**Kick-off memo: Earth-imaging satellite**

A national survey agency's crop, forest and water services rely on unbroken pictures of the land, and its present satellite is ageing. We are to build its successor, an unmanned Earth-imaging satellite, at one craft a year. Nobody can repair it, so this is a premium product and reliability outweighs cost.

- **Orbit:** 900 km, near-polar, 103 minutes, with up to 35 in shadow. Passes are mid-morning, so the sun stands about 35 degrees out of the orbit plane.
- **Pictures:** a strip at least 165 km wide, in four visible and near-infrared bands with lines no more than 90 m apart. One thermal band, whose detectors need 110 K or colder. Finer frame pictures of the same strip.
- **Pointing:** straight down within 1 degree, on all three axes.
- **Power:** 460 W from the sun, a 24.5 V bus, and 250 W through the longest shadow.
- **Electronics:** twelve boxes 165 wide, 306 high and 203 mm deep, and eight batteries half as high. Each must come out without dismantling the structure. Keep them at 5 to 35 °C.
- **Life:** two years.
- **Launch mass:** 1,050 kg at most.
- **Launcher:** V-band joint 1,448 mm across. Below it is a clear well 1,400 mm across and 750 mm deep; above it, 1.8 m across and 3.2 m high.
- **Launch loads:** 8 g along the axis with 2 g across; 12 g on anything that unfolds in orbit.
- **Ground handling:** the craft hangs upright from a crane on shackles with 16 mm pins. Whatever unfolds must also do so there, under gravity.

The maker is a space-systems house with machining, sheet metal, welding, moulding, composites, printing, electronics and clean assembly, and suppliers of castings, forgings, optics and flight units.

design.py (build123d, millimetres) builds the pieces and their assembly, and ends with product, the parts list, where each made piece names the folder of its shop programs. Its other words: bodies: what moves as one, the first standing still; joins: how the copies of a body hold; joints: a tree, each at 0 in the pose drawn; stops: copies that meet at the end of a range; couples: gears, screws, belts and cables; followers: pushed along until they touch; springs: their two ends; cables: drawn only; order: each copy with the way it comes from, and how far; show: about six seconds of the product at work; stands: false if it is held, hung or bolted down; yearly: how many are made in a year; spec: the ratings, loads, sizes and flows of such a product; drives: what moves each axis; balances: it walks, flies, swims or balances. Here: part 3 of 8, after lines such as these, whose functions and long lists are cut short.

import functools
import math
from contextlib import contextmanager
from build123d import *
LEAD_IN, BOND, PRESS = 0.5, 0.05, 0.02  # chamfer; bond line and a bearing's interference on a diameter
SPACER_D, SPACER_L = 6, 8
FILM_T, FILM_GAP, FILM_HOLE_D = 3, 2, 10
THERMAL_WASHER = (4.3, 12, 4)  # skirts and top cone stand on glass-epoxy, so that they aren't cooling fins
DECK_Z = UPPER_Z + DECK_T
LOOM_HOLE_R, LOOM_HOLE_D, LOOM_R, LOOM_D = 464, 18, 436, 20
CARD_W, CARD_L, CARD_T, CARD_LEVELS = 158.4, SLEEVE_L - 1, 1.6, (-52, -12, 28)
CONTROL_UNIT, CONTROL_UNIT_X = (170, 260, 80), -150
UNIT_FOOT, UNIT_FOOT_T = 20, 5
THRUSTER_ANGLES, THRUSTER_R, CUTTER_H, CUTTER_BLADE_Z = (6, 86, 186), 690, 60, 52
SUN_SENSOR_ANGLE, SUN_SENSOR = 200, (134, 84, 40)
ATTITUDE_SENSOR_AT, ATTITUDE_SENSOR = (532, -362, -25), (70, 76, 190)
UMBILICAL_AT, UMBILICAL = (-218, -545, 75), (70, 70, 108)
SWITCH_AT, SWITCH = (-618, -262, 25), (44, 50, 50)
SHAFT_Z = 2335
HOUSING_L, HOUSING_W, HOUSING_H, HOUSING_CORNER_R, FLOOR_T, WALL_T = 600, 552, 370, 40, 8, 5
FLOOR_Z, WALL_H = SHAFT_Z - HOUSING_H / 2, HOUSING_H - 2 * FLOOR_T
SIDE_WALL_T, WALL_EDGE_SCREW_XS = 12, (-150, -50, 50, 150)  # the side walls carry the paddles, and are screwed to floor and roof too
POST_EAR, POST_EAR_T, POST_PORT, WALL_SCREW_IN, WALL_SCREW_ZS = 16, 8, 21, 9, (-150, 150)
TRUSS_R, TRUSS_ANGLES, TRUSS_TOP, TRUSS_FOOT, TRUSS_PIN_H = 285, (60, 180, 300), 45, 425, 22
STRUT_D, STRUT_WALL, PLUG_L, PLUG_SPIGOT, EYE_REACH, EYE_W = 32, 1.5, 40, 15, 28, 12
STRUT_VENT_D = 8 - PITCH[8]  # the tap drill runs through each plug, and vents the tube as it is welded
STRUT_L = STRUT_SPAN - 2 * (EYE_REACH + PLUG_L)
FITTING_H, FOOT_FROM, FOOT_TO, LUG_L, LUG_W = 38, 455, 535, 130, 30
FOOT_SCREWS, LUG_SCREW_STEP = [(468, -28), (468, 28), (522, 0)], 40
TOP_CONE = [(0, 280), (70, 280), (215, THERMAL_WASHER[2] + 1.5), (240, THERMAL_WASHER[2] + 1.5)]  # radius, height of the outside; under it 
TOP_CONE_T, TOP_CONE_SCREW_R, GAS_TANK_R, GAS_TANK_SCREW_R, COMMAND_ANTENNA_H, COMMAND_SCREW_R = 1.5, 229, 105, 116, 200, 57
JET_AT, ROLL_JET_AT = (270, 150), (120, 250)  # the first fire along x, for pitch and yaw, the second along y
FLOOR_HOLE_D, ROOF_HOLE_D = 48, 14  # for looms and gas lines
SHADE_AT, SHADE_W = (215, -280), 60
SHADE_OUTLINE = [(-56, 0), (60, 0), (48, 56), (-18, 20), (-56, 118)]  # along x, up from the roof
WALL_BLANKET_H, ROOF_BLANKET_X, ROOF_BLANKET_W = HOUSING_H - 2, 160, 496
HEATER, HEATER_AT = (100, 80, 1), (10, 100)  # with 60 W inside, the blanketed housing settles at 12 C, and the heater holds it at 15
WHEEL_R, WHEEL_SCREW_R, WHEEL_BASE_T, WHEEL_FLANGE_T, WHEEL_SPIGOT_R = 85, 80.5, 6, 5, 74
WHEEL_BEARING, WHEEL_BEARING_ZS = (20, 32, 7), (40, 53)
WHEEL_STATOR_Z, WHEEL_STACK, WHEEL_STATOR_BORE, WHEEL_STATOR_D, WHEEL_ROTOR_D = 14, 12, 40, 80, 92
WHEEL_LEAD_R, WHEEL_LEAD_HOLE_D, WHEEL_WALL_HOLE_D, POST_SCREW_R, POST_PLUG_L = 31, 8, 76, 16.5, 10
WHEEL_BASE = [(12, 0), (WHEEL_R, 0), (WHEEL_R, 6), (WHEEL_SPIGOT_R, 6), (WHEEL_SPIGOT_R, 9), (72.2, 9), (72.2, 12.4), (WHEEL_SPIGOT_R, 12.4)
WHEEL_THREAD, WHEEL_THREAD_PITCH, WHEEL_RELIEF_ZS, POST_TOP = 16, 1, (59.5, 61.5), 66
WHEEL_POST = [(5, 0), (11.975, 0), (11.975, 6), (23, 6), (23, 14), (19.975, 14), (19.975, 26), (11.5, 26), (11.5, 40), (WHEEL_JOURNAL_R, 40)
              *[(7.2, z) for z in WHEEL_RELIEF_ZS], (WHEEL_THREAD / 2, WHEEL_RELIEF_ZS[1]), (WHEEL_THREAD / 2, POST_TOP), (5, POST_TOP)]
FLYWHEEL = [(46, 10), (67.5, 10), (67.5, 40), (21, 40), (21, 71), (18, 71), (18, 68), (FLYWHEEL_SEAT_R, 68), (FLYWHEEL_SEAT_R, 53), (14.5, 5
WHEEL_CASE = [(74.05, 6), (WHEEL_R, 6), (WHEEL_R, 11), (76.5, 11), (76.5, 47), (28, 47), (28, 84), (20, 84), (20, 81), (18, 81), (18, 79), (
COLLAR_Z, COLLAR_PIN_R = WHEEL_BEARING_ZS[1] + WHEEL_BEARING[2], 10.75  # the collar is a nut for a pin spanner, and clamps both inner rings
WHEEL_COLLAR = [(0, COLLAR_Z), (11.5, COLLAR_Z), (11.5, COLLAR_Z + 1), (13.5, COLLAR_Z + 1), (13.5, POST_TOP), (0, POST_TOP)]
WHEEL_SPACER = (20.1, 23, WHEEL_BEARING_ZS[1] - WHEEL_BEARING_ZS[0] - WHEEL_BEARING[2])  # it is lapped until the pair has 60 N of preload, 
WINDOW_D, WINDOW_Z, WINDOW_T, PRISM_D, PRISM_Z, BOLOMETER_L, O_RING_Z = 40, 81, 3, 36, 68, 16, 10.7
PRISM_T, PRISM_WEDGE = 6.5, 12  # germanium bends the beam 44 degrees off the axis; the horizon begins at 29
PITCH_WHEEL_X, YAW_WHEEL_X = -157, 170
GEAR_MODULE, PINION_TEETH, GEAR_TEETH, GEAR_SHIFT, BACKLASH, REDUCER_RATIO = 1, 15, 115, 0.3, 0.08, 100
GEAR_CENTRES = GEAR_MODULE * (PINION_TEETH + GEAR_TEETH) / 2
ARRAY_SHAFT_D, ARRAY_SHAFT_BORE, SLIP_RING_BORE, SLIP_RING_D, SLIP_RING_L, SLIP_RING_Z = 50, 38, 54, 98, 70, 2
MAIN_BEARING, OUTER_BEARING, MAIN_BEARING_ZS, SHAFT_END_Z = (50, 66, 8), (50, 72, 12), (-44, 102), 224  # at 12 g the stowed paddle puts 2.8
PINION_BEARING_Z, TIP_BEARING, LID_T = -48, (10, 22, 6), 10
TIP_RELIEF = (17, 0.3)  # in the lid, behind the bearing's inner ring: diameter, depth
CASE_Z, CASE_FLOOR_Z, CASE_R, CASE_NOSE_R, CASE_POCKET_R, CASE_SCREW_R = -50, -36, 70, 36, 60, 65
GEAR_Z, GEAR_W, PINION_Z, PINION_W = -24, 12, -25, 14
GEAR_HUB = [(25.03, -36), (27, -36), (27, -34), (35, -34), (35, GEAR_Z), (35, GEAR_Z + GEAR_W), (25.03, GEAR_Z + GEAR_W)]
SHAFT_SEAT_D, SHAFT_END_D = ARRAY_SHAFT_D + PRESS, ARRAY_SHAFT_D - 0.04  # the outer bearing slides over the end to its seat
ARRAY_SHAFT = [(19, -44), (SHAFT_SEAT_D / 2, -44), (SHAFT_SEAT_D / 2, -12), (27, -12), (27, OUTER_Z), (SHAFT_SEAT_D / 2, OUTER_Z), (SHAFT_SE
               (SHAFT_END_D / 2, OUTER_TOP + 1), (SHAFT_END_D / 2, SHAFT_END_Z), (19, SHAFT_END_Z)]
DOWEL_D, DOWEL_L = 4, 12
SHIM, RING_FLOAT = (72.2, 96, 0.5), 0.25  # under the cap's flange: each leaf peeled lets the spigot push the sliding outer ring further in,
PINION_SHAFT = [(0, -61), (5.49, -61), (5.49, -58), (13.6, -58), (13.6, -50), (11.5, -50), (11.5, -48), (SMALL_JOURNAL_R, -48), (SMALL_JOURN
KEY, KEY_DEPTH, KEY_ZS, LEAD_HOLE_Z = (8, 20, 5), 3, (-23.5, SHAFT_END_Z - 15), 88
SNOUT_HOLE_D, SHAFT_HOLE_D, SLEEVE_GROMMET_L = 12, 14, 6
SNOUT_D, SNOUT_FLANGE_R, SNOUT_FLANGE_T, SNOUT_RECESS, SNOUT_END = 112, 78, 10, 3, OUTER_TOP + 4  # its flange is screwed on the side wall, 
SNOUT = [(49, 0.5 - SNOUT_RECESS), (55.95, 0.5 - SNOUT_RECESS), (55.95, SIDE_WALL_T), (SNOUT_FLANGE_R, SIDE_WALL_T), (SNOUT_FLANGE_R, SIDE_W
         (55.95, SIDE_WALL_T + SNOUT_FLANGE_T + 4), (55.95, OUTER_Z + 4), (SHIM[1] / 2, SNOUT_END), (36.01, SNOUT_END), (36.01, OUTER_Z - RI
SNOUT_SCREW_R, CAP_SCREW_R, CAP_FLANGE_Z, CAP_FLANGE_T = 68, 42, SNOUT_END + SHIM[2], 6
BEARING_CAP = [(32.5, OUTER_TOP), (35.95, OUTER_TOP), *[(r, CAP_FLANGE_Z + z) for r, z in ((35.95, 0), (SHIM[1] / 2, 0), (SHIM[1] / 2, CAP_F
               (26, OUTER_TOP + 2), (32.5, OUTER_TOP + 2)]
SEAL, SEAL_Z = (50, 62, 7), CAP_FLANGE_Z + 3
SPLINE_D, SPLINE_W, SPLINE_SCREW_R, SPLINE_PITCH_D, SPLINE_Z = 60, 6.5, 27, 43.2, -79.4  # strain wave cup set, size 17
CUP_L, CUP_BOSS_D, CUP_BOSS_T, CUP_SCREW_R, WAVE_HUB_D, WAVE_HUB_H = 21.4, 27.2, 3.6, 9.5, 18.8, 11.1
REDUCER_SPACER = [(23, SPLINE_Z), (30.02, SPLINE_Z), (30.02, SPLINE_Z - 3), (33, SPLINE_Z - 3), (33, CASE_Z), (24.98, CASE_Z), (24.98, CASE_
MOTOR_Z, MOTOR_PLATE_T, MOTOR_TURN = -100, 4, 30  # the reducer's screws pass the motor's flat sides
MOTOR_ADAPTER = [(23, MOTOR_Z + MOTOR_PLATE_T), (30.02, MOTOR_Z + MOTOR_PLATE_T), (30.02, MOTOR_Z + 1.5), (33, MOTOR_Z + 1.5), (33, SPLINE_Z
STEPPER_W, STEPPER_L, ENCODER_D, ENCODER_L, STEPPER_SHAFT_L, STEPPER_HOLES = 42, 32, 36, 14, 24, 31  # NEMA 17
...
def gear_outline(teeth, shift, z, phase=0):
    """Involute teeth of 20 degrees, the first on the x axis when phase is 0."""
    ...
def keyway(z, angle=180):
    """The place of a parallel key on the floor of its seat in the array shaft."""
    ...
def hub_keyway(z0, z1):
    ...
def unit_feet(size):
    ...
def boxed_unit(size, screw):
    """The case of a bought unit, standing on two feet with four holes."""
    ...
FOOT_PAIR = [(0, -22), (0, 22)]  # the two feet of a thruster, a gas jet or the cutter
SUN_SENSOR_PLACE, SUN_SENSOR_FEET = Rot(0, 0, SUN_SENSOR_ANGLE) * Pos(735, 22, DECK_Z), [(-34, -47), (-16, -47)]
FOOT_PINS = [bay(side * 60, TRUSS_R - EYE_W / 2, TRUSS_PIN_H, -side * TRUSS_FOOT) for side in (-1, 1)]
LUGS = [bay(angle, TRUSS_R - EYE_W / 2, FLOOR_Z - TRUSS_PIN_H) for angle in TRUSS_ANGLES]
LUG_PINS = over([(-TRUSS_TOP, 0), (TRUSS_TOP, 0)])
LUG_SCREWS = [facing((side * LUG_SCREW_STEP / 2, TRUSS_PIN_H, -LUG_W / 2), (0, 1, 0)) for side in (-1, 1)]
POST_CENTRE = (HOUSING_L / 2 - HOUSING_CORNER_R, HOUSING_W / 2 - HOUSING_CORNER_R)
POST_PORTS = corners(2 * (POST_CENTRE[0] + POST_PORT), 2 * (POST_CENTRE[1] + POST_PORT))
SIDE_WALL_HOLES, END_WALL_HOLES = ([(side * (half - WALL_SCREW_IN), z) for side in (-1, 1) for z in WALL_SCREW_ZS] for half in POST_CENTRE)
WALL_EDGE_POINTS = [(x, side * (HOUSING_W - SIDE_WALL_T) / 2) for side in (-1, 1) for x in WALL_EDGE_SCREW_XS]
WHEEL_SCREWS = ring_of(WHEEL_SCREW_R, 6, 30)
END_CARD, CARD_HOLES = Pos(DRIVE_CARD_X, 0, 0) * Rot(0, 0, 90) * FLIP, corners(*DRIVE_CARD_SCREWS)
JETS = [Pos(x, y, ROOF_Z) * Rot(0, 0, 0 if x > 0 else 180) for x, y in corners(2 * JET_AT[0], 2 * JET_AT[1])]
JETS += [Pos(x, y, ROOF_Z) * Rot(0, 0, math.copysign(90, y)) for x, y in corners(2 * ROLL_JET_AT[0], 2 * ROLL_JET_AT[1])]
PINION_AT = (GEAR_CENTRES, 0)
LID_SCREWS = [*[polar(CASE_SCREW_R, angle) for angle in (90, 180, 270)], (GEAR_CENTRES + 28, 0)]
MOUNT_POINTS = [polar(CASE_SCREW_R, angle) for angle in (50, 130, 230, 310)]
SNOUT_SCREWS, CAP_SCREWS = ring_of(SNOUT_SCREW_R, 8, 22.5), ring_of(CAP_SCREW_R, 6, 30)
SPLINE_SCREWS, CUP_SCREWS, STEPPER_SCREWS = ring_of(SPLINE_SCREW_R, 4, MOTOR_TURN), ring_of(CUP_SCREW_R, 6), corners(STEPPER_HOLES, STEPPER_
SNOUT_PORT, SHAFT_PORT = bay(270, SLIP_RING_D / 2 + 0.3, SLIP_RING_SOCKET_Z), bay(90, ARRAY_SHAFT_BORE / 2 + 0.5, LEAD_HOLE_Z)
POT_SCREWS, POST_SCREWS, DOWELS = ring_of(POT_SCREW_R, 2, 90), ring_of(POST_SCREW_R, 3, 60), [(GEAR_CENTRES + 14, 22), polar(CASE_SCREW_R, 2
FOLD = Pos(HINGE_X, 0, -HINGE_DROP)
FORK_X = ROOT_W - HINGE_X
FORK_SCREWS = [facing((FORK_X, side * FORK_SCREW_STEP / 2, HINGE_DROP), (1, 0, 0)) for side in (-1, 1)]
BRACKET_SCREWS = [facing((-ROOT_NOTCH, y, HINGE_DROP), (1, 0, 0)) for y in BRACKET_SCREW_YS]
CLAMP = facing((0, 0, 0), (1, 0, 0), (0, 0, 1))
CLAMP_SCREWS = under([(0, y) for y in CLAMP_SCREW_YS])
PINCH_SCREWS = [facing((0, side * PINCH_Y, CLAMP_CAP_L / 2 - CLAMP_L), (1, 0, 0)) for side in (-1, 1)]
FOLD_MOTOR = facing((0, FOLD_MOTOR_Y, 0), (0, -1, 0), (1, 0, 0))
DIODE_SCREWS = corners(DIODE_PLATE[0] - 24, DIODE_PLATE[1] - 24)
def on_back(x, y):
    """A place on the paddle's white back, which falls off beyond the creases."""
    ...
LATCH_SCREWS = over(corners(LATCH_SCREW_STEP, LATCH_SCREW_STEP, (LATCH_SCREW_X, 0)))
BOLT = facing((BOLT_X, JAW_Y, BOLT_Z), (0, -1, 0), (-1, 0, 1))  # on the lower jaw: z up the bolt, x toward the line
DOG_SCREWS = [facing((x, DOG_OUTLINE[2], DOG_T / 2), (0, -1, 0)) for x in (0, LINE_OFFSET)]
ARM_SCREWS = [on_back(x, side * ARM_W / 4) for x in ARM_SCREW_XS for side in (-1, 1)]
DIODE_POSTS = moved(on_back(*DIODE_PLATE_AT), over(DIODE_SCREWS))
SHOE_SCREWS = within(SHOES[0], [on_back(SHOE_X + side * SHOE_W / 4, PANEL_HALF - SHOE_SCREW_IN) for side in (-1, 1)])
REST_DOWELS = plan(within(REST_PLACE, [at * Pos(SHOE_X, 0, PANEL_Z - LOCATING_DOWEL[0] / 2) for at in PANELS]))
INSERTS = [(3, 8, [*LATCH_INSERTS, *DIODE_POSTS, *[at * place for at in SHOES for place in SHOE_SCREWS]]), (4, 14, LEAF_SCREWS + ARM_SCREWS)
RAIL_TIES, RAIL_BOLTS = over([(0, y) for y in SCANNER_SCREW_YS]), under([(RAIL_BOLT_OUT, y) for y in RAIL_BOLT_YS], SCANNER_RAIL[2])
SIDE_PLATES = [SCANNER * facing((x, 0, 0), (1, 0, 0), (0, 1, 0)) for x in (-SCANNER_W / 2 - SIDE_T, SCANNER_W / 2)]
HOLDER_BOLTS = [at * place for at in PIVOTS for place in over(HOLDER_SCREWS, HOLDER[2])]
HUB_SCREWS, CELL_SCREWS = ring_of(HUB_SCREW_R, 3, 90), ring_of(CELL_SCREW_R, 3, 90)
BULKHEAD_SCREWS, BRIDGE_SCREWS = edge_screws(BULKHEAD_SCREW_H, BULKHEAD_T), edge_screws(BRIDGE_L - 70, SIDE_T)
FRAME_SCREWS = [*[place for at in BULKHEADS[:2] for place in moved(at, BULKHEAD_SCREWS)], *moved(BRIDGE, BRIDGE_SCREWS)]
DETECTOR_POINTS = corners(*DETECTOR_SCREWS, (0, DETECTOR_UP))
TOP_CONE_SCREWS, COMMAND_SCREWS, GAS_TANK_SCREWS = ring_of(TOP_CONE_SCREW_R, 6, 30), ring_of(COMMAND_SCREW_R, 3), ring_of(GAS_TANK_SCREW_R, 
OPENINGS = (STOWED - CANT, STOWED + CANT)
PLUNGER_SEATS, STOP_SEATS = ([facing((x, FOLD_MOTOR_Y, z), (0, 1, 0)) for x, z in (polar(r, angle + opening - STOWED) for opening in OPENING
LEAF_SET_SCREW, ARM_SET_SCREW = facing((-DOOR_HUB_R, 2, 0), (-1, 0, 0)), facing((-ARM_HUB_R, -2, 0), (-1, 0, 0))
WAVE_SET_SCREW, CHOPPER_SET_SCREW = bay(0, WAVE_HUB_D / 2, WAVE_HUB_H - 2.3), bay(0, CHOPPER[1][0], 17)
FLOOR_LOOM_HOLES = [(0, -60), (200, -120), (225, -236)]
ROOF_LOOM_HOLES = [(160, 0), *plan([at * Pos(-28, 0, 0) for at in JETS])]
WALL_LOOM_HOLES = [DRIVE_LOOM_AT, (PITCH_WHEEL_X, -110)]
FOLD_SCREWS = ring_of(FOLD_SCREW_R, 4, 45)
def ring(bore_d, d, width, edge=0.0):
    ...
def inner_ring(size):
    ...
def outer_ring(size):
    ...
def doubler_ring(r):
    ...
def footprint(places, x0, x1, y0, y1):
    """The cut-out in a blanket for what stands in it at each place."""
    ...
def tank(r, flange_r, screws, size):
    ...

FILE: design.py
def footed_valve(nozzle_d, nozzle_l):
    with BuildPart() as valve:
        slab(20, 58, 0, UNIT_FOOT_T, 4)
        slab(30, 28, 0, 44, 3)
        clearance(over(FOOT_PAIR), 4, UNIT_FOOT_T)
        with Locations(facing((15, 0, 30), (1, 0, 0))):
            Cylinder(0.35 * nozzle_d, nozzle_l / 2, align=UP)
            with Locations((0, 0, nozzle_l / 2)):
                Cone(0.2 * nozzle_d, nozzle_d / 2, nozzle_l / 2, align=UP)
    return valve.part


def make_hydrazine_thruster():
    return footed_valve(26, 56)


def make_cable_cutter():
    with BuildPart() as cutter:
        slab(20, 58, 0, UNIT_FOOT_T, 4)
        slab(20, 20, 0, CUTTER_H, 3)
        rounds([facing((0, 0, CUTTER_BLADE_Z), (0, 1, 0))], 14, -17, 17)  # cartridges
        bore(3, UNIT_FOOT_T, CUTTER_H)  # the latch line runs past the blades to an anchor, whose screw draws it down until the bolts are shot
        clearance(over(FOOT_PAIR), 4, UNIT_FOOT_T)
    return cutter.part


def make_paddle_rest():
    heel, back, front = REST_RS
    with BuildPart() as rest:
        plate(outline([(heel, 0), (front, 0), (front, REST_H), (back, REST_H), (back, REST_FOOT_T, 10), (heel, REST_FOOT_T)], across(-REST_W / 2)), REST_W, (0, 1, 0))
        clearance(over(REST_SCREWS), 6, REST_FOOT_T)
        holes(over(REST_DOWELS, REST_H), LOCATING_DOWEL[0] - PRESS, -LOCATING_DOWEL[1] + 4, 0)
    return rest.part


def make_sun_sensor():
    w, h, t = SUN_SENSOR
    with BuildPart() as sensor:
        block(4, t, -w / 2, w / 2, 12, 12 + h, 2)
        block(-42, 12, -56, -38, 0, UNIT_FOOT_T)
        block(-6, 12, -56, -38, 0, 30)
        clearance(over(SUN_SENSOR_FEET), 4, UNIT_FOOT_T)
    return sensor.part


def make_attitude_sensor():
    w, l, h = ATTITUDE_SENSOR
    with BuildPart() as sensor:
        boxed_unit(ATTITUDE_SENSOR, 5)
        slab(w - 12, l - 12, h - 8, h, 4, mode=CUT)
    return sensor.part


def make_sensor_lens():
    with BuildPart() as lens:
        disc(40, 0, 5)
        chamfer(lens.edges().sort_by(Axis.Z)[-1], 3)
    return lens.part


def make_umbilical_box():
    with BuildPart() as box:
        boxed_unit(UMBILICAL, 5)
    return box.part


def make_separation_switch():
    with BuildPart() as switch:
        boxed_unit(SWITCH, 5)
        disc(12, 0, SWITCH[2] + 12)
    return switch.part


# ================================================================ truss and attitude housing
def make_truss_foot():
    apex = 2 * (TRUSS_R - EYE_W / 2)
    wedge = [(x, side * (apex - x) * math.tan(math.radians(30)), 3) for x, side in ((FOOT_FROM, -1), (FOOT_TO, -1), (FOOT_TO, 1), (FOOT_FROM, 1))]
    with BuildPart() as foot:
        plate(outline(wedge), FITTING_H)
        clearance(over(FOOT_SCREWS), 6, FITTING_H)
        tapped(FOOT_PINS, 8, 16)
    return foot.part


def make_truss_lug():
    with BuildPart() as lug:
        block(-LUG_L / 2, LUG_L / 2, TRUSS_PIN_H - FITTING_H, TRUSS_PIN_H, -LUG_W, 0, 3)
        tapped(LUG_PINS, 8, LUG_W, False)
        tapped(LUG_SCREWS, 6, 16)
    return lug.part


def make_strut_tube():
    return ring(STRUT_D - 2 * STRUT_WALL, STRUT_D, STRUT_L)


def make_strut_plug():
    spigot = STRUT_D / 2 - STRUT_WALL - 0.2
    with BuildPart() as plug:
        revolve(half_section([(0, -PLUG_SPIGOT), (spigot, -PLUG_SPIGOT), (spigot, 0), (STRUT_D / 2, 0), (STRUT_D / 2, 6), (8, PLUG_L), (0, PLUG_L)]), Axis.Z)
        tapped(over([(0, 0)], PLUG_L), 8, 20)
        bore(STRUT_VENT_D, -PLUG_SPIGOT, PLUG_L)
    return plug.part


def make_rod_end():
    with BuildPart() as rod_end:
        disc(24, -4.5, 4.5)
        disc(11, -EYE_W / 2, EYE_W / 2)  # the ball
        rounds([facing((0, 0, 0), (0, 1, 0))], 8, 8, 42)
        bore(8.02, -EYE_W, EYE_W)
    return rod_end.part


def housing_plate():
    slab(HOUSING_L, HOUSING_W, 0, FLOOR_T, HOUSING_CORNER_R)
    clearance(over(WALL_EDGE_POINTS), 5, FLOOR_T)


def make_housing_floor():
    with BuildPart() as floor:
        housing_plate()
        countersunk(under(POST_PORTS, FLOOR_T), 6, FLOOR_T)
        countersunk(over([p for at in LUGS for p in plan(moved(at, LUG_SCREWS))]), 6, FLOOR_T)
        tapped(moved(Pos(YAW_WHEEL_X, 0, FLOOR_T), over(WHEEL_SCREWS)), 4, FLOOR_T, False)
        bore(WHEEL_WALL_HOLE_D, 0, FLOOR_T, (YAW_WHEEL_X, 0))
        holes(over(FLOOR_LOOM_HOLES), FLOOR_HOLE_D, 0, FLOOR_T)
        tapped(moved(Pos(CONTROL_UNIT_X, 0, FLOOR_T), over(unit_feet(CONTROL_UNIT))), 5, FLOOR_T, False)
    return floor.part


def make_housing_roof():
    with BuildPart() as roof:
        housing_plate()
        countersunk(over(POST_PORTS), 6, FLOOR_T)
        tapped(over([*TOP_CONE_SCREWS, *GAS_TANK_SCREWS, *[p for at in JETS for p in plan(moved(at, over(FOOT_PAIR)))]], FLOOR_T), 4, FLOOR_T, False)
        bore(GAS_TANK_R, 0, FLOOR_T)
        holes(over(ROOF_LOOM_HOLES), ROOF_HOLE_D, 0, FLOOR_T)
    return roof.part


def make_corner_post():
    r, ports = HOUSING_CORNER_R, [(POST_PORT, POST_PORT)]
    end, side = r - WALL_T, r - SIDE_WALL_T  # the walls' seats
    with BuildPart() as post:
        with BuildSketch(Plane.XY.offset(-WALL_H / 2)):
            with BuildLine():
                Polyline((0, r), (0, side), (-POST_EAR, side), (-POST_EAR, side - POST_EAR_T), (0, side - POST_EAR_T),
                         (end - POST_EAR_T, 0), (end - POST_EAR_T, -POST_EAR), (end, -POST_EAR), (end, 0), (r, 0))
                RadiusArc((r, 0), (0, r), -r)
            make_face()
        extrude(amount=WALL_H)
        tapped(over(ports, WALL_H / 2) + under(ports, -WALL_H / 2), 6, 16)
        tapped([bay(angle, seat, z, way * WALL_SCREW_IN) for angle, seat, way in ((0, end, -1), (90, side, 1)) for z in WALL_SCREW_ZS], 4, POST_EAR_T, False)
    return post.part


def make_side_wall():
    t = SIDE_WALL_T
    with BuildPart() as wall:
        slab(2 * POST_CENTRE[0], WALL_H, 0, t)
        clearance(over(SIDE_WALL_HOLES + MOUNT_POINTS), 4, t)
        bore(SNOUT_D + 1, 0, t)
        tapped(over(SNOUT_SCREWS, t), 6, t, False)
        bore(WHEEL_WALL_HOLE_D, 0, t, (PITCH_WHEEL_X, 0))
        holes(over(WALL_LOOM_HOLES), LOOM_HOLE_D, 0, t)
        tapped(moved(Pos(PITCH_WHEEL_X, 0, t), over(WHEEL_SCREWS)), 4, t, False)
        tapped([facing((x, side * WALL_H / 2, t / 2), (0, side, 0)) for side in (-1, 1) for x in WALL_EDGE_SCREW_XS], 5, 14)
    return wall.part


def make_end_wall():
    with BuildPart() as wall:
        slab(2 * POST_CENTRE[1], WALL_H, 0, WALL_T)
        clearance(over(END_WALL_HOLES), 4, WALL_T)
        bore(WHEEL_WALL_HOLE_D, 0, WALL_T)
        tapped(over(WHEEL_SCREWS, WALL_T), 4, WALL_T, False)
        tapped(moved(END_CARD, over(CARD_HOLES)), 3, WALL_T, False)
    return wall.part


def make_side_blanket():
    with BuildPart() as blanket:
        slab(2 * (POST_CENTRE[0] - FILM_GAP), WALL_BLANKET_H, 0, FILM_T)
        bore(2 * (SNOUT_FLANGE_R + FILM_GAP), 0, FILM_T)
        holes(over(WALL_LOOM_HOLES), LOOM_HOLE_D, 0, FILM_T)
        holes(over([*SIDE_WALL_HOLES, (PITCH_WHEEL_X + WHEEL_LEAD_R, 0)]), FILM_HOLE_D, 0, FILM_T)
    return blanket.part


def make_end_blanket():
    half, leg = HOUSING_W / 2, -HOUSING_CORNER_R - 1
    with BuildPart() as blanket:  # it wraps two corner posts
        plate(folded([(-half, leg), (-half, 0), (half, 0), (half, leg)], FILM_T, HOUSING_CORNER_R, across(-WALL_BLANKET_H / 2)), WALL_BLANKET_H, (0, 1, 0))
        bore(2 * (WHEEL_R + FILM_GAP), 0, FILM_T)
        holes(over(END_WALL_HOLES), FILM_HOLE_D, 0, FILM_T)
    return blanket.part


def make_floor_blanket():
    with BuildPart() as blanket:
        slab(HOUSING_L, HOUSING_W, 0, FILM_T, HOUSING_CORNER_R)
        holes(over(FLOOR_LOOM_HOLES), FLOOR_HOLE_D, 0, FILM_T)
        holes(over([(YAW_WHEEL_X + WHEEL_LEAD_R, 0)]), FILM_HOLE_D, 0, FILM_T)
        holes(over(WALL_EDGE_POINTS), SIDE_WALL_T + 2 * FILM_GAP, 0, FILM_T)
        footprint([Rot(0, 0, angle) * Pos(TRUSS_R - EYE_W / 2, 0, 0) for angle in TRUSS_ANGLES], -LUG_W, 0, -LUG_L / 2, LUG_L / 2)
    return blanket.part


def make_roof_blanket():
    with BuildPart() as blanket:
        block(ROOF_BLANKET_X, HOUSING_L / 2 - FILM_GAP, -ROOF_BLANKET_W / 2, ROOF_BLANKET_W / 2, 0, FILM_T)
        bore(2 * (TOP_CONE[-1][0] + FILM_GAP), 0, FILM_T)
        footprint(over([(JET_AT[0], side * JET_AT[1]) for side in (-1, 1)]), -35, 15, -29, 29)
    return blanket.part


def make_housing_heater():
    with BuildPart() as heater:
        slab(*HEATER[:2], 0, HEATER[2], 4)
        slab(20, 30, 0, 8, 3, (10 - HEATER[0] / 2, 0))  # thermostat and fuse
    return heater.part

def make_drive_card():
    with BuildPart() as card:
        slab(*DRIVE_CARD, 0, CARD_T)
        holes(over(CARD_HOLES), 3.2, 0, CARD_T)
    return card.part


def make_top_cone():
    with BuildPart() as cone:  # the command antenna's ground plane
        spun(TOP_CONE, TOP_CONE_T)
        clearance(over(TOP_CONE_SCREWS, THERMAL_WASHER[2]), 4, TOP_CONE_T)
        clearance(under(COMMAND_SCREWS, TOP_CONE[0][1]), 3, TOP_CONE_T)
        holes(over([(0, 0)], TOP_CONE[0][1]), 12, -TOP_CONE_T, 0)
    return cone.part


def make_cone_doubler():
    return doubler_ring(COMMAND_SCREW_R)


def make_command_antenna():
    with BuildPart() as antenna:
        disc(128, 0, 3)
        Cone(48, 18, COMMAND_ANTENNA_H, align=UP)
        clearance(over(COMMAND_SCREWS), 3, 3)
    return antenna.part


def make_gas_tank():
    return tank(GAS_TANK_R, GAS_TANK_SCREW_R + 9, GAS_TANK_SCREWS, 4)


def make_gas_jet():
    return footed_valve(12, 12)


def make_yaw_gyro():
    with BuildPart() as gyro:
        disc(2 * WHEEL_R, 0, WHEEL_BASE_T + WHEEL_FLANGE_T)
        disc(130, 0, 110)
        clearance(over(WHEEL_SCREWS), 4, WHEEL_BASE_T + WHEEL_FLANGE_T)
    return gyro.part


def make_attitude_control_unit():
    with BuildPart() as unit:
        boxed_unit(CONTROL_UNIT, 5)
    return unit.part


def make_roof_shade():
    with BuildPart() as shade:
        plate(outline([(*p, 4 if p[1] else 0) for p in SHADE_OUTLINE], across(-SHADE_W / 2)), SHADE_W, (0, 1, 0))
        plate(outline(inset(SHADE_OUTLINE, 3), across(3 - SHADE_W / 2)), SHADE_W, (0, 1, 0), CUT)
    return shade.part


# ================================================================ reaction wheels
def turned(section, edge=LEAD_IN):
    revolve(half_section(section, edge), Axis.Z)


def make_wheel_base():
    with BuildPart() as base:
        turned(WHEEL_BASE)
        clearance(over(WHEEL_SCREWS), 4, WHEEL_BASE_T)
        countersunk(under(POST_SCREWS, WHEEL_BASE_T), 3, WHEEL_BASE_T)
        bore(WHEEL_LEAD_HOLE_D, 0, WHEEL_BASE_T, (WHEEL_LEAD_R, 0))
    return base.part


def make_wheel_post():
    with BuildPart() as post:
        turned(WHEEL_POST, 0.3)
        tapped(under(POST_SCREWS, WHEEL_BASE_T), 3, 6)
    return post.part


def make_post_plug():
    return ring(0, 2 * WHEEL_POST[0][0] - BOND, POST_PLUG_L, LEAD_IN)


def make_lead_seal():
    return ring(4, WHEEL_LEAD_HOLE_D - BOND, WHEEL_BASE_T)


def make_flywheel():
    with BuildPart() as flywheel:
        turned(FLYWHEEL)
    return flywheel.part


def make_wheel_collar():
    with BuildPart() as collar:
        turned(WHEEL_COLLAR, 0.3)
        bore(WHEEL_THREAD, COLLAR_Z, POST_TOP)
        holes(over(ring_of(COLLAR_PIN_R, 2), POST_TOP), 2.5, -3, 0)
    return collar.part


def make_wheel_spacer():
    return ring(*WHEEL_SPACER)


def make_wheel_case():
    with BuildPart() as case:
        turned(WHEEL_CASE)
        clearance(over(WHEEL_SCREWS, WHEEL_BASE_T), 4, WHEEL_FLANGE_T)
    return case.part


def make_wheel_plug():
    return ring(0, WINDOW_D - BOND, WINDOW_T, LEAD_IN)


def make_scanner_window():
    return ring(0, WINDOW_D - BOND, WINDOW_T)


def make_scanner_prism():
    with BuildPart() as prism:
        disc(PRISM_D - BOND, 0, 2 * PRISM_T)
        split(bisect_by=Plane(Pos(0, 0, PRISM_T) * Rot(0, PRISM_WEDGE, 0)), keep=Keep.BOTTOM)
    return prism.part


def make_bolometer():
    return ring(0, 2 * WHEEL_POST[0][0] - BOND, BOLOMETER_L)


def make_wheel_stator():
    with BuildPart() as stator:
        disc(WHEEL_STATOR_D, 0, WHEEL_STACK)
        bore(WHEEL_STATOR_BORE, 0, WHEEL_STACK)
        with PolarLocations(WHEEL_LEAD_R + 1, 12, 15):
            Box(11, 10, WHEEL_STACK + 3, align=UP)  # windings
    return stator.part


def make_wheel_rotor():
    return ring(WHEEL_STATOR_D + 1.2, WHEEL_ROTOR_D - BOND, WHEEL_STACK)


def make_wheel_o_ring():
    with BuildPart() as o_ring:
        Torus(73.4, 1.2)
    return o_ring.part


def make_small_bearing_inner_ring():
    return inner_ring(WHEEL_BEARING)


def make_small_bearing_outer_ring():
    return outer_ring(WHEEL_BEARING)


# ================================================================ paddle drives
def case_outline(z, r=CASE_R, nose_r=CASE_NOSE_R):
    tangent = math.degrees(math.acos((r - nose_r) / GEAR_CENTRES))
    nose = [(GEAR_CENTRES + x, y) for x, y in (polar(nose_r, -tangent), polar(nose_r, tangent))]
    with BuildSketch(Plane.XY.offset(z)) as sketch:
        Circle(r)
        with Locations(PINION_AT):
            Circle(nose_r)
        Polygon(polar(r, -tangent), *nose, polar(r, tangent), align=None)
    return sketch.sketch


def make_gear_case():
    with BuildPart() as case:
        plate(case_outline(CASE_Z), -LID_T - CASE_Z)
        plate(case_outline(CASE_FLOOR_Z, CASE_POCKET_R, 16), -LID_T - CASE_FLOOR_Z, mode=CUT)
        bore(MAIN_BEARING[1] - PRESS, MAIN_BEARING_ZS[0], CASE_FLOOR_Z)
        bore(MAIN_BEARING[1] - 5, CASE_Z + 5, CASE_FLOOR_Z)
        bore(16, CASE_Z, CASE_FLOOR_Z)
        bore(WHEEL_BEARING[1] - 3, CASE_Z, CASE_FLOOR_Z, PINION_AT)
        bore(WHEEL_BEARING[1] - PRESS, CASE_Z, PINION_BEARING_Z + WHEEL_BEARING[2], PINION_AT)
        bore(50, CASE_Z, PINION_BEARING_Z, PINION_AT)  # centres the reducer's spacer
        tapped(over(LID_SCREWS + MOUNT_POINTS, -LID_T), 4, 12)
        tapped(moved(Pos(*PINION_AT), under(SPLINE_SCREWS, CASE_Z)), 3, 9)
        tapped(under(POT_SCREWS, CASE_Z), 3, 5, False)
        holes(over(DOWELS, -LID_T), DOWEL_D - PRESS, -DOWEL_L / 2 - 2, 0)
    return case.part


def make_gear_case_lid():
    with BuildPart() as lid:
        plate(case_outline(-LID_T), LID_T)
        bore(SNOUT_D, -SNOUT_RECESS, 0)
        bore(SLIP_RING_BORE + 6, -LID_T, 0)
        bore(TIP_BEARING[1] - PRESS / 2, -LID_T, TIP_BEARING[2] - LID_T, PINION_AT)
        bore(TIP_RELIEF[0], -LID_T, TIP_BEARING[2] - LID_T + TIP_RELIEF[1], PINION_AT)
        countersunk(over(LID_SCREWS, -LID_T), 4, LID_T)
        clearance(over(MOUNT_POINTS, -LID_T), 4, LID_T)
        holes(over(DOWELS), DOWEL_D + 0.02, -LID_T, 0)
    return lid.part


def make_case_dowel():
    return ring(0, DOWEL_D, DOWEL_L, 0.4)


def make_bearing_shim():
    with BuildPart() as shim:
        disc(SHIM[1], 0, SHIM[2])
        bore(SHIM[0], 0, SHIM[2])
        clearance(over(CAP_SCREWS), 4, SHIM[2])
    return shim.part


def make_drive_snout():
    with BuildPart() as snout:
        turned(SNOUT)
        clearance(over(SNOUT_SCREWS, SIDE_WALL_T), 6, SNOUT_FLANGE_T)
        clearance(over(MOUNT_POINTS, SIDE_WALL_T), 4, SNOUT_FLANGE_T)
        tapped(over(CAP_SCREWS, SNOUT_END), 4, 12)
        holes([SNOUT_PORT], SNOUT_HOLE_D, -2, 10)
    return snout.part


def make_bearing_cap():
    with BuildPart() as cap:
        turned(BEARING_CAP)
        clearance(over(CAP_SCREWS, CAP_FLANGE_Z), 4, CAP_FLANGE_T)
    return cap.part


def make_array_shaft():
    with BuildPart() as shaft:
        turned(ARRAY_SHAFT)
        with BuildSketch(*[Plane(keyway(z)) for z in KEY_ZS]):
            SlotOverall(KEY[1], KEY[0], rotation=90)
        extrude(amount=KEY[2], mode=CUT)
        holes([SHAFT_PORT], SHAFT_HOLE_D, -3, 10)
    return shaft.part


def make_shaft_key():
    with BuildPart() as key:
        with BuildSketch():
            SlotOverall(KEY[1], KEY[0], rotation=90)
        extrude(amount=KEY[2])
    return key.part


def make_shaft_plug():
    return ring(POT_SHAFT_D + BOND, ARRAY_SHAFT_BORE - 4 * BOND, 10, LEAD_IN)


def make_main_gear():
    with BuildPart() as gear:
        plate(gear_outline(GEAR_TEETH, -GEAR_SHIFT, GEAR_Z), GEAR_W)
        bore(ARRAY_SHAFT_D + 10, GEAR_Z, GEAR_Z + GEAR_W)
        turned(GEAR_HUB)
        hub_keyway(CASE_FLOOR_Z, 0)
    return gear.part


def make_pinion_shaft():
    with BuildPart() as pinion:
        turned(PINION_SHAFT, 0.3)
        plate(gear_outline(PINION_TEETH, GEAR_SHIFT, PINION_Z), PINION_W)
        tapped(under(CUP_SCREWS, SPLINE_Z + CUP_L), 3, 5.5)
    return pinion.part


def make_reducer_spacer():
    with BuildPart() as spacer:
        turned(REDUCER_SPACER)
        clearance(over(SPLINE_SCREWS, SPLINE_Z), 3, CASE_Z - SPLINE_Z)
    return spacer.part


def make_motor_adapter():
    with BuildPart() as adapter:
        turned(MOTOR_ADAPTER)
        clearance(over(SPLINE_SCREWS, MOTOR_Z), 3, SPLINE_Z - SPLINE_W - MOTOR_Z)
    return adapter.part


def make_motor_plate():
    with BuildPart() as flange:
        turned([(MOTOR_BOSS_D / 2 + 0.03, 0), (SPLINE_D / 2, 0), (SPLINE_D / 2, MOTOR_PLATE_T), (MOTOR_BOSS_D / 2 + 0.03, MOTOR_PLATE_T)])
        clearance(moved(Rot(0, 0, -MOTOR_TURN), over(SPLINE_SCREWS)), 3, MOTOR_PLATE_T)
        countersunk(over(STEPPER_SCREWS), 3, MOTOR_PLATE_T)
    return flange.part


def make_circular_spline():
    with BuildPart() as spline:
        turned([(SPLINE_PITCH_D / 2 + 0.05, 0), (SPLINE_D / 2, 0), (SPLINE_D / 2, SPLINE_W), (SPLINE_PITCH_D / 2 + 0.05, SPLINE_W)])
        holes(over(ring_of(SPLINE_SCREW_R, 12)), 3.5, 0, SPLINE_W)
    return spline.part


def make_flexspline():
    r, t = SPLINE_PITCH_D / 2 - 0.15, 0.6
    with BuildPart() as cup:
        turned([(5.5, -CUP_L), (CUP_BOSS_D / 2, -CUP_L), (r, 1 - CUP_L), (r, SPLINE_W), (r - t, SPLINE_W), (r - t, 1 + t - CUP_L), (CUP_BOSS_D / 2, t - CUP_L), (CUP_BOSS_D / 2, CUP_BOSS_T - CUP_L), (5.5, CUP_BOSS_T - CUP_L)], 0)
        holes(over(CUP_SCREWS, -CUP_L), 3.5, 0, CUP_BOSS_T)
    return cup.part


def make_wave_generator():
    with BuildPart() as wave:
        disc(SPLINE_PITCH_D - 1.7, 0, SPLINE_W - 0.3)
        disc(WAVE_HUB_D, 0, WAVE_HUB_H)
        bore(MOTOR_SHAFT_D, 0, WAVE_HUB_H)
        holes([WAVE_SET_SCREW], 3, -WAVE_HUB_D / 2, 1)
    return wave.part


def make_stepper():
    with BuildPart() as motor:
        slab(STEPPER_W, STEPPER_W, -STEPPER_L, 0)
        chamfer(motor.edges().filter_by(Axis.Z), 4)
        disc(ENCODER_D, -STEPPER_L - ENCODER_L, 0)
        disc(MOTOR_BOSS_D, 0, 2)
        bore(MOTOR_SHAFT_D + 0.06, -10, 2)
        tapped(over(STEPPER_SCREWS), 3, 4.5, False)
    return motor.part


def make_stepper_shaft():
    with BuildPart() as shaft:
        disc(MOTOR_SHAFT_D, -10, STEPPER_SHAFT_L)
        block(MOTOR_FLAT, MOTOR_SHAFT_D, -MOTOR_SHAFT_D, MOTOR_SHAFT_D, 6, STEPPER_SHAFT_L, mode=CUT)
    return shaft.part


def make_main_bearing_inner_ring():
    return inner_ring(MAIN_BEARING)


def make_main_bearing_outer_ring():
    return outer_ring(MAIN_BEARING)


def make_outer_bearing_inner_ring():
    return inner_ring(OUTER_BEARING)


def make_outer_bearing_outer_ring():
    return outer_ring(OUTER_BEARING)


def make_tip_bearing_inner_ring():
    return inner_ring(TIP_BEARING)


def make_tip_bearing_outer_ring():
    return outer_ring(TIP_BEARING)


def make_shaft_seal():
    with BuildPart() as seal:
        d, (_, outer, w) = SHAFT_END_D, SEAL  # the lip is drawn as it sits on the shaft
        turned([(outer / 2 - 1.5, 0), (outer / 2, 0), (outer / 2, w), (d / 2 + 1.5, w), (d / 2, 2), (d / 2, 1), (d / 2 + 1.5, 1), (d / 2 + 2.5, w - 1.5), (outer / 2 - 1.5, w - 1.5)], 0)
    return seal.part


def make_slip_ring_brushes():
    return ring(SLIP_RING_BORE + 18.2, SLIP_RING_D - BOND, SLIP_RING_L)


def make_slip_ring_rotor():
    with BuildPart() as rotor:
        disc(SLIP_RING_BORE + 18, 0, SLIP_RING_L)
        bore(SLIP_RING_BORE + BOND, 0, SLIP_RING_L)
    return rotor.part


def make_potentiometer():
    with BuildPart() as pot:
        disc(POT_D, -POT_L, 0)
        disc(2 * POT_SCREW_R + 8, -POT_FLANGE_T, 0)
        disc(15.95, 0, 2)
        bore(POT_SHAFT_D + 0.06, -8, 2)
        clearance(under(POT_SCREWS), 3, POT_FLANGE_T)
    return pot.part


def make_potentiometer_shaft():
    with BuildPart() as shaft:
        disc(POT_SHAFT_D, -8, 16)
    return shaft.part


# ================================================================ paddles
def root_edge(y):
    return max(abs(y) - ROOT_NECK, 0) * (ROOT_W - ROOT_TIP) / (ROOT_HALF - ROOT_NECK)


ROOT_OUTLINE = [(0, -ROOT_NECK), (ROOT_W - ROOT_TIP, -ROOT_HALF), (ROOT_W, -ROOT_HALF), (ROOT_W, ROOT_HALF), (ROOT_W - ROOT_TIP, ROOT_HALF), (0, ROOT_NECK)]


def make_paddle_root():
    floor = Plane.XY.offset(ROOT_SKIN - ROOT_T / 2)
    with BuildPart() as root:
        plate(outline(ROOT_OUTLINE, Plane.XY.offset(-ROOT_T / 2)), ROOT_T)
        block(HINGE_X - ROOT_NOTCH, HINGE_X, BRACKET_END - ROOT_NOTCH_R - 1, PANEL_NOTCH[2], -ROOT_T, ROOT_T, ROOT_NOTCH_R, CUT)
        block(-20, 50, -16, 16, -ROOT_T, ROOT_T, 7, CUT)  # lets the lead out of the shaft
        plate(outline([(x, y, 8) for x, y, _ in rectangle_at(24, HINGE_X - ROOT_NOTCH - BRACKET_SEAT_T, ROOT_RIB - ROOT_RIBS[0], ROOT_RIBS[0] - ROOT_RIB, 0)], floor), ROOT_T, mode=CUT)
        for side in (-1, 1):
            for near, far in zip(ROOT_RIBS, ROOT_RIBS[1:]):
                ends = [(side * y, root_edge(y) + ROOT_RIM) for y in (near, far - ROOT_RIB)]
                plate(outline([*[(x, y, 8) for y, x in ends], *[(ROOT_W - ROOT_RIM, y, 8) for y, _ in reversed(ends)]], floor), ROOT_T, mode=CUT)
        tapped(moved(FOLD, [Pos(0, y, 0) * at for y in HINGE_YS for at in FORK_SCREWS]), 4, 11)
        tapped(moved(FOLD, BRACKET_SCREWS), BRACKET_SCREW_D, 16)
        tapped(moved(CLAMP, CLAMP_SCREWS), 5, 15)
    return root.part


def make_root_cells():
    edge = HINGE_X - ROOT_NOTCH - 4
    with BuildPart() as cells:
        plate(outline([(54, -330), (edge, -850), (edge, 850), (54, 330)], Plane.XY.offset(-CELL_T)), CELL_T)
    return cells.part


def make_shaft_clamp():
    flange = both_sides([*[(x, -y, r) for x, y, r in reversed(CLAMP_FLANGE)], *CLAMP_FLANGE])
    with BuildPart() as clamp:
        plate(outline(flange, Plane.XY.offset(-CLAMP_FLANGE_T)), CLAMP_FLANGE_T)
        plate(outline([*CLAMP_SADDLE, *[(p[0], -p[1], *p[2:]) for p in reversed(CLAMP_SADDLE)]], Plane.XY.offset(-CLAMP_L)), CLAMP_L - CLAMP_FLANGE_T)
        bore(SHAFT_END_D + 0.02, -CLAMP_L, 0)
        hub_keyway(-CLAMP_L, 0)
        clearance(CLAMP_SCREWS, 5, CLAMP_FLANGE_T)
        tapped(PINCH_SCREWS, 5, 24, False)
    return clamp.part


def make_clamp_cap():
    with BuildPart() as cap:
        plate(outline([*CLAMP_CAP, *[(p[0], -p[1], *p[2:]) for p in reversed(CLAMP_CAP)]], Plane.XY.offset(-CLAMP_L)), CLAMP_CAP_L)
        bore(SHAFT_END_D, -CLAMP_L, 0)
        clearance(PINCH_SCREWS, 5, CLAMP_CAP[1][0])
    return cap.part


PIN_AXIS = [facing((0, 0, 0), (0, 1, 0))]


def hinge_fork(points, r, slot, screws, play=HINGE_PLAY):
    with BuildPart() as fork:
        plate(eye(points, r, across(-HINGE_W / 2)), HINGE_W, (0, 1, 0))
        block(*slot, -LEAF_W / 2 - play, LEAF_W / 2 + play, -40, 40, mode=CUT)
        holes(PIN_AXIS, PIN_D + 0.05, -HINGE_W, HINGE_W)
        clearance(screws, 4, FORK_BASE)
    return fork.part


def strap(heel, face, end, back, t=STRAP_T, r=3.5):
    """The outline of a leaf beyond its knuckle: round a panel's edge and along its face."""
    return [(heel, face - 9), (heel, face, r), (end, face), (end, face + t), (back, face + t)]


def paddle_fork(play):
    top, bottom = HINGE_DROP + ROOT_T / 2, HINGE_DROP - ROOT_T / 2
    return hinge_fork([(FORK_X + FORK_BASE, top), (FORK_X, top), (FORK_X, bottom)], KNUCKLE_R, (FORK_X + FORK_BASE, 20), FORK_SCREWS, play)


def make_hinge_fork():
    return paddle_fork(HINGE_PLAY)


def make_floating_fork():
    return paddle_fork(HINGE_FLOAT)


def make_hinge_leaf():
    with BuildPart() as leaf:
        plate(eye(strap(PANEL_FROM - 4, BACK_Z, LEAF_SCREW_XS[1] + 10, 6), KNUCKLE_R, across(-LEAF_W / 2)), LEAF_W, (0, 1, 0))
        holes(PIN_AXIS, PIN_D - 0.02, -LEAF_W, LEAF_W)
        clearance(over([(x, 0) for x in LEAF_SCREW_XS], BACK_Z), 4, STRAP_T)
    return leaf.part


def make_hinge_pin():
    return ring(0, PIN_D, HINGE_W, 0.6)


def make_fold_motor_bracket():
    foot_t, foot_h = BRACKET_FOOT
    top, bottom, face = HINGE_DROP + foot_h / 2, HINGE_DROP - foot_h / 2, FOLD_MOTOR_Y - FOLD_BRACKET_T
    ears = [(*polar(STOP_R + 13, STOP_ANGLE + opening - STOWED - 2), 8) for opening in OPENINGS]
    with BuildPart() as bracket:  # each paddle takes one of the two seats of plunger and stop pin
        plate(eye([*ears, (-ROOT_NOTCH, top), (-ROOT_NOTCH, bottom)], LATCH_DISC_R + 1, across(face)), FOLD_BRACKET_T, (0, 1, 0))
        block(-ROOT_NOTCH, foot_t - ROOT_NOTCH, BRACKET_END, face, bottom, top)
        holes([FOLD_MOTOR], FOLD_BOSS_D + 0.1, 0, FOLD_BRACKET_T)
        countersunk(moved(FOLD_MOTOR, over(FOLD_SCREWS)), 5, FOLD_BRACKET_T)
        countersunk(BRACKET_SCREWS, BRACKET_SCREW_D, foot_t)
        tapped(PLUNGER_SEATS, PLUNGER_D, FOLD_BRACKET_T, False)
        holes(STOP_SEATS, STOP_PIN[0] - PRESS, -FOLD_BRACKET_T, 0)
    return bracket.part


def make_fold_arm():
    face, lever = ARM_W / 2, strap(PANEL_NOTCH[0] - 4, BACK_Z, ARM_SCREW_XS[1] + 10, 24, ARM_T)
    flank = -STOP_PIN[0] / 2
    lug = [(lever[-1][0] + 12, lever[-1][1]), turned_by((STOP_LUG_R, flank - 16), STOP_ANGLE), *[turned_by((r, flank), STOP_ANGLE) for r in (STOP_LUG_R, 0)]]
    latch = polar(LATCH_R, LATCH_ANGLE)
    with BuildPart() as arm:
        plate(eye(lever, ARM_HUB_R, across(-face)), ARM_W, (0, 1, 0))
        with BuildSketch(across(face - LATCH_DISC_T)) as disc:
            add(eye(lever, ARM_HUB_R, Plane.XY))
            Circle(LATCH_DISC_R)
            add(outline(lug))
            for corner in (lug[0], turned_by((LATCH_DISC_R, flank), STOP_ANGLE), tuple(Vector(*lever[0]).normalized() * LATCH_DISC_R)[:2]):
                fillet(disc.sketch_local.vertices().sort_by_distance((*corner, 0))[0], 3.5)
        extrude(amount=LATCH_DISC_T, dir=(0, 1, 0))
        holes(PIN_AXIS, FOLD_SHAFT_D + 0.02, -face, face)
        block(-FOLD_KEY / 2, FOLD_KEY / 2, -face, face, 0, FOLD_KEYWAY_R, mode=CUT)
        holes([facing((latch[0], face, latch[1]), (0, 1, 0))], LATCH_PIN_D + 0.05, -LATCH_DISC_T, 0)
        clearance(ARM_SCREWS, 4, ARM_T)
        holes([ARM_SET_SCREW], 4, -ARM_HUB_R, 1)
    return arm.part

def make_latch_plunger():
    with BuildPart() as plunger:  # its pin rides on the fold arm until the hole comes by, and then trips its switch
        disc(PLUNGER_D, -FOLD_BRACKET_T, PLUNGER_L)
        with Locations((0, 0, ARM_W / 2 - FOLD_MOTOR_Y)):
            Cone(LATCH_PIN_D / 2 - 0.5, LATCH_PIN_D / 2, FOLD_MOTOR_Y - FOLD_BRACKET_T - ARM_W / 2, align=UP)
    return plunger.part


def make_stop_pin():
    return ring(0, *STOP_PIN, 0.6)


def gear_motor(d, l, boss_d, boss_h, shaft_d, screws, size):
    with BuildPart() as unit:
        disc(d, -0.6 * l, 0)
        disc(MOTOR_CAN_D, -l, 0)
        chamfer(unit.edges().sort_by(Axis.Z)[0], 2)
        disc(boss_d, 0, boss_h)
        bore(shaft_d + 0.06, -20, boss_h)
        tapped(over(screws), size, 10, False)
    return unit.part


def keyed_shaft(d, l, key_w, key_l):
    with BuildPart() as shaft:
        disc(d, -20, l)
        block(-key_w / 2, key_w / 2, 0, d / 2 + key_w / 2 - 0.5, l - 2 - key_l, l - 2)  # its parallel key
    return shaft.part


def make_fold_motor():
    return gear_motor(FOLD_MOTOR_D, FOLD_MOTOR_L, FOLD_BOSS_D, 4, FOLD_SHAFT_D, FOLD_SCREWS, 5)


def make_fold_motor_shaft():
    return keyed_shaft(FOLD_SHAFT_D, FOLD_SHAFT_L, FOLD_KEY, 22)


def panel_outline(z, margin=0):
    depth, start, end = PANEL_NOTCH
    low = [(PANEL_FROM, PANEL_CORNER[1] - PANEL_HALF), (PANEL_FROM + PANEL_CORNER[0], -PANEL_HALF), (PANEL_TO, -PANEL_HALF)]
    points = [*low, *[(x, -y) for x, y in reversed(low)], (PANEL_FROM, end), (depth, end), (depth, start), (PANEL_FROM, start)]
    return outline(inset(points, margin), Plane.XY.offset(z))


BACK_LINE = [(PANEL_HALF + 1, PANEL_Z + PANEL_TIP_T - math.tan(math.radians(TAPER))), (PANEL_CREASE, BACK_Z)]


def make_paddle_front_skin():
    with BuildPart() as skin:
        plate(panel_outline(PANEL_Z), SKIN_T)
    return skin.part


def make_paddle_core():
    section = both_sides([(PANEL_HALF + 1, PANEL_Z + SKIN_T), *[(y, z - SKIN_T) for y, z in BACK_LINE]])
    with BuildPart() as core:
        plate(outline(section, Plane.YZ), PANEL_TO + 1, (1, 0, 0))
        plate(panel_outline(0), BACK_Z, mode=Mode.INTERSECT)
        for size, depth, places in INSERTS:
            tapped(places, size, depth + SKIN_T, False)
    return core.part


def make_paddle_back_skin():
    with BuildPart() as skin:
        plate(folded(both_sides(BACK_LINE), SKIN_T, 4, Plane.YZ), PANEL_TO + 1, (1, 0, 0))
        plate(panel_outline(0), BACK_Z + 1, mode=Mode.INTERSECT)
        for size, _, places in INSERTS:
            holes([at for at in places if at not in DIODE_POSTS], size + INSERT_ROOM, -1, 1)
        holes(DIODE_POSTS, POST_HOLE_D, -1, 1)
        holes([on_back(*p) for p in WIRE_HOLES], WIRE_HOLE_D, -1, 1)
    return skin.part


def make_paddle_cells():
    columns, rows = CELL_GRID
    with BuildPart() as cells:
        plate(panel_outline(PANEL_Z - CELL_T, 8), CELL_T)
        with BuildSketch(Plane.XY.offset(PANEL_Z - CELL_T)):
            with Locations((PANEL_FROM + PANEL_W / 2, 0)):
                with GridLocations(PANEL_W / columns, 0, columns - 1, 1):
                    Rectangle(4, 2 * PANEL_HALF)
                with GridLocations(0, 2 * PANEL_HALF / rows, 1, rows - 1):
                    Rectangle(PANEL_W, 4)
        extrude(amount=CELL_T / 2, mode=CUT)
    return cells.part


def make_lacing_eye():
    with BuildPart() as keeper:  # on the second paddle, under the latch
        plate(outline(LACING_EYE, across(LACING_Y)), LACING_T, (0, 1, 0))
        block(LATCH_HEEL, 0, LACING_Y, LATCH_W / 2, 0, LATCH_FOOT_T)
        holes([facing((BOLT_X, LACING_Y, BOLT_Z), (0, 1, 0))], BOLT_D + LACING_PLAY, 0, LACING_T)
        clearance(LATCH_SCREWS, 3, LATCH_FOOT_T)
    return keeper.part


def make_latch_housing():
    with BuildPart() as housing:
        plate(outline(LATCH_SIDE, Plane.XY.offset(-LATCH_DROP)), LATCH_DROP + LATCH_FOOT_T)
        block(LATCH_HEEL, 1, -LATCH_W, LATCH_W, -LATCH_DROP, 0, mode=CUT)  # for the panel's edge
        holes([BOLT], BOLT_D + 0.05, -LATCH_W, LATCH_W)
        holes([BOLT * Pos(LINE_OFFSET, 0, 0)], LINE_D + 0.9, -LATCH_W, LATCH_W)
        clearance(LATCH_SCREWS, 3, LATCH_FOOT_T)
    return housing.part


def make_latch_shim():
    with BuildPart() as shim:
        slab(2 * (LATCH_SCREW_X - LATCH_HEEL), LATCH_W, 0, 2 * LATCH_SHIM_T)
        split(bisect_by=Plane(Pos(0, 0, LATCH_SHIM_T) * Rot(TAPER, 0, 0)), keep=Keep.BOTTOM)
        clearance(moved(Pos(-LATCH_SCREW_X, 0, 0), LATCH_SCREWS), 3, 2 * LATCH_SHIM_T)
    return shim.part


def make_latch_bolt():
    with BuildPart() as bolt:
        disc(BOLT_D - 0.02, -BOLT_L, 0)
        chamfer(bolt.edges().sort_by(Axis.Z)[0], 1)
        disc(BOLT_HEAD[0], 0, BOLT_HEAD[1])
    return bolt.part


def make_latch_spring():
    return ring(SPRING_D - 2 * SPRING_WIRE, SPRING_D, SPRING_FITTED)


def make_latch_dog():
    with BuildPart() as dog:
        block(*DOG_OUTLINE, 0, DOG_T, 4)
        bore(BOLT_D + 0.05, 0, DOG_T)
        bore(LINE_D + 0.1, 0, DOG_T, (LINE_OFFSET, 0))
        holes(DOG_SCREWS, 3, DOG_OUTLINE[2], 0)
    return dog.part


def make_latch_line():
    with BuildPart() as wire:
        disc(LINE_D, 0, SHAFT_Z - EYE_YS[0] + LATCH_W / 2 + 3 - DECK_Z - CUTTER_BLADE_Z)
        chamfer(wire.edges().filter_by(GeomType.CIRCLE), LEAD_IN)
    return wire.part


def make_paddle_shoe():
    def back(y):
        return on_back(0, PANEL_HALF + y).position.Z

    top = SHOE_T / math.cos(math.radians(TAPER))
    section = [(-SHOE_L, back(-SHOE_L)), (-7, back(-7)), (-7, back(0) + 3.6, 3.2), (0, back(0) + 3.6, 3.2), (0, PANEL_Z), (SHOE_T, PANEL_Z, 1), (SHOE_T, back(SHOE_T) + top, 3), (-SHOE_L, back(-SHOE_L) + top)]
    with BuildPart() as shoe:  # its toe carries the panel's edge
        plate(outline(section, Plane.YZ.offset(-SHOE_W / 2)), SHOE_W, (1, 0, 0))
        clearance(SHOE_SCREWS, 3, SHOE_T)
    return shoe.part


def make_diode_plate():
    with BuildPart() as cover:
        slab(*DIODE_PLATE[:2], 0, DIODE_PLATE[2], 4)
        clearance(over(DIODE_SCREWS), 3, DIODE_PLATE[2])
    return cover.part


def make_diode_strip():
    with BuildPart() as strip:
        slab(DIODE_PLATE[0] - 40, DIODE_PLATE[1] - 10, 0, SPACER_L - 2, 2)
    return strip.part


def make_terminal_block():
    with BuildPart() as terminal:
        slab(*TERMINAL[:2], 0, TERMINAL[2], 4)
        chamfer(terminal.edges().group_by(Axis.Z)[-1], 2)
    return terminal.part


def make_wire_tape():
    with BuildPart() as tape:
        with GridLocations(0, TACK_STEP, 1, TACK_COUNT):
            Box(*TACK, align=UP)
        chamfer(tape.edges().filter_by(Axis.Y).group_by(Axis.Z)[-1], 3)
        slab(TACK_TUNNEL[0], TACK_COUNT * TACK_STEP, 0, TACK_TUNNEL[1], mode=CUT)
        slab(TACK_TUNNEL[0] + 1, TACK_COUNT * TACK_STEP - 1, 0, TACK_TAPE_T)
    return tape.part


# ================================================================ scanner
def make_scanner_side_plate():
    top = [facing((RAIL_MIDDLE + y, SIDE_TOP, SIDE_T / 2), (0, 1, 0)) for y in SCANNER_SCREW_YS]
    with BuildPart() as side:
        plate(outline(SIDE_OUTLINE), SIDE_T)
        for x, y, w, h in SIDE_WINDOWS:
            slab(w, h, 0, SIDE_T, 20, (x, y), CUT)
        for places, size in ((FRAME_SCREWS, 5), (HOLDER_BOLTS, 4)):
            clearance(over(sorted({(round(x, 3), round(y, 3)) for x, y in plan(within(SIDE_PLATES[0], places))})), size, SIDE_T)
        tapped(moved(Pos(*SCANNER_CARD_AT, SIDE_T), over(CARD_HOLES)), 3, SIDE_T, False)
        tapped(top, 5, 14)
    return side.part


def make_scanner_rail():
    w, l, t = SCANNER_RAIL
    with BuildPart() as rail:
        slab(w, l, 0, t, 4, (RAIL_BOLT_OUT / 2, 0))
        countersunk(RAIL_TIES, 5, t)
        clearance(RAIL_BOLTS, 6, t)
    return rail.part


def bulkhead():
    slab(SCANNER_W, BULKHEAD_H, 0, BULKHEAD_T)
    tapped(BULKHEAD_SCREWS, 5, 12)


def make_aft_bulkhead():
    with BuildPart() as wall:
        bulkhead()
        bore(20, 0, BULKHEAD_T)
        bore(MOTOR_BOSS_D + 0.3, 0, BULKHEAD_T, (0, -CHOPPER_DROP))
        bore(LAMP_D + 0.3, 0, BULKHEAD_T, (0, -2 * CHOPPER_DROP))
        clearance(moved(Pos(0, -CHOPPER_DROP, 0), over(STEPPER_SCREWS)), 3, BULKHEAD_T)
        tapped(over(DETECTOR_POINTS, BULKHEAD_T), 6, BULKHEAD_T, False)
    return wall.part


def make_primary_bulkhead():
    with BuildPart() as wall:
        bulkhead()
        bore(HUB_PILOT_D + 0.02, 0, BULKHEAD_T)
        bore(TUBE_D + TUBE_PLAY, 0, TUBE_SEAT)
        clearance(over(HUB_SCREWS), 4, BULKHEAD_T)
    return wall.part
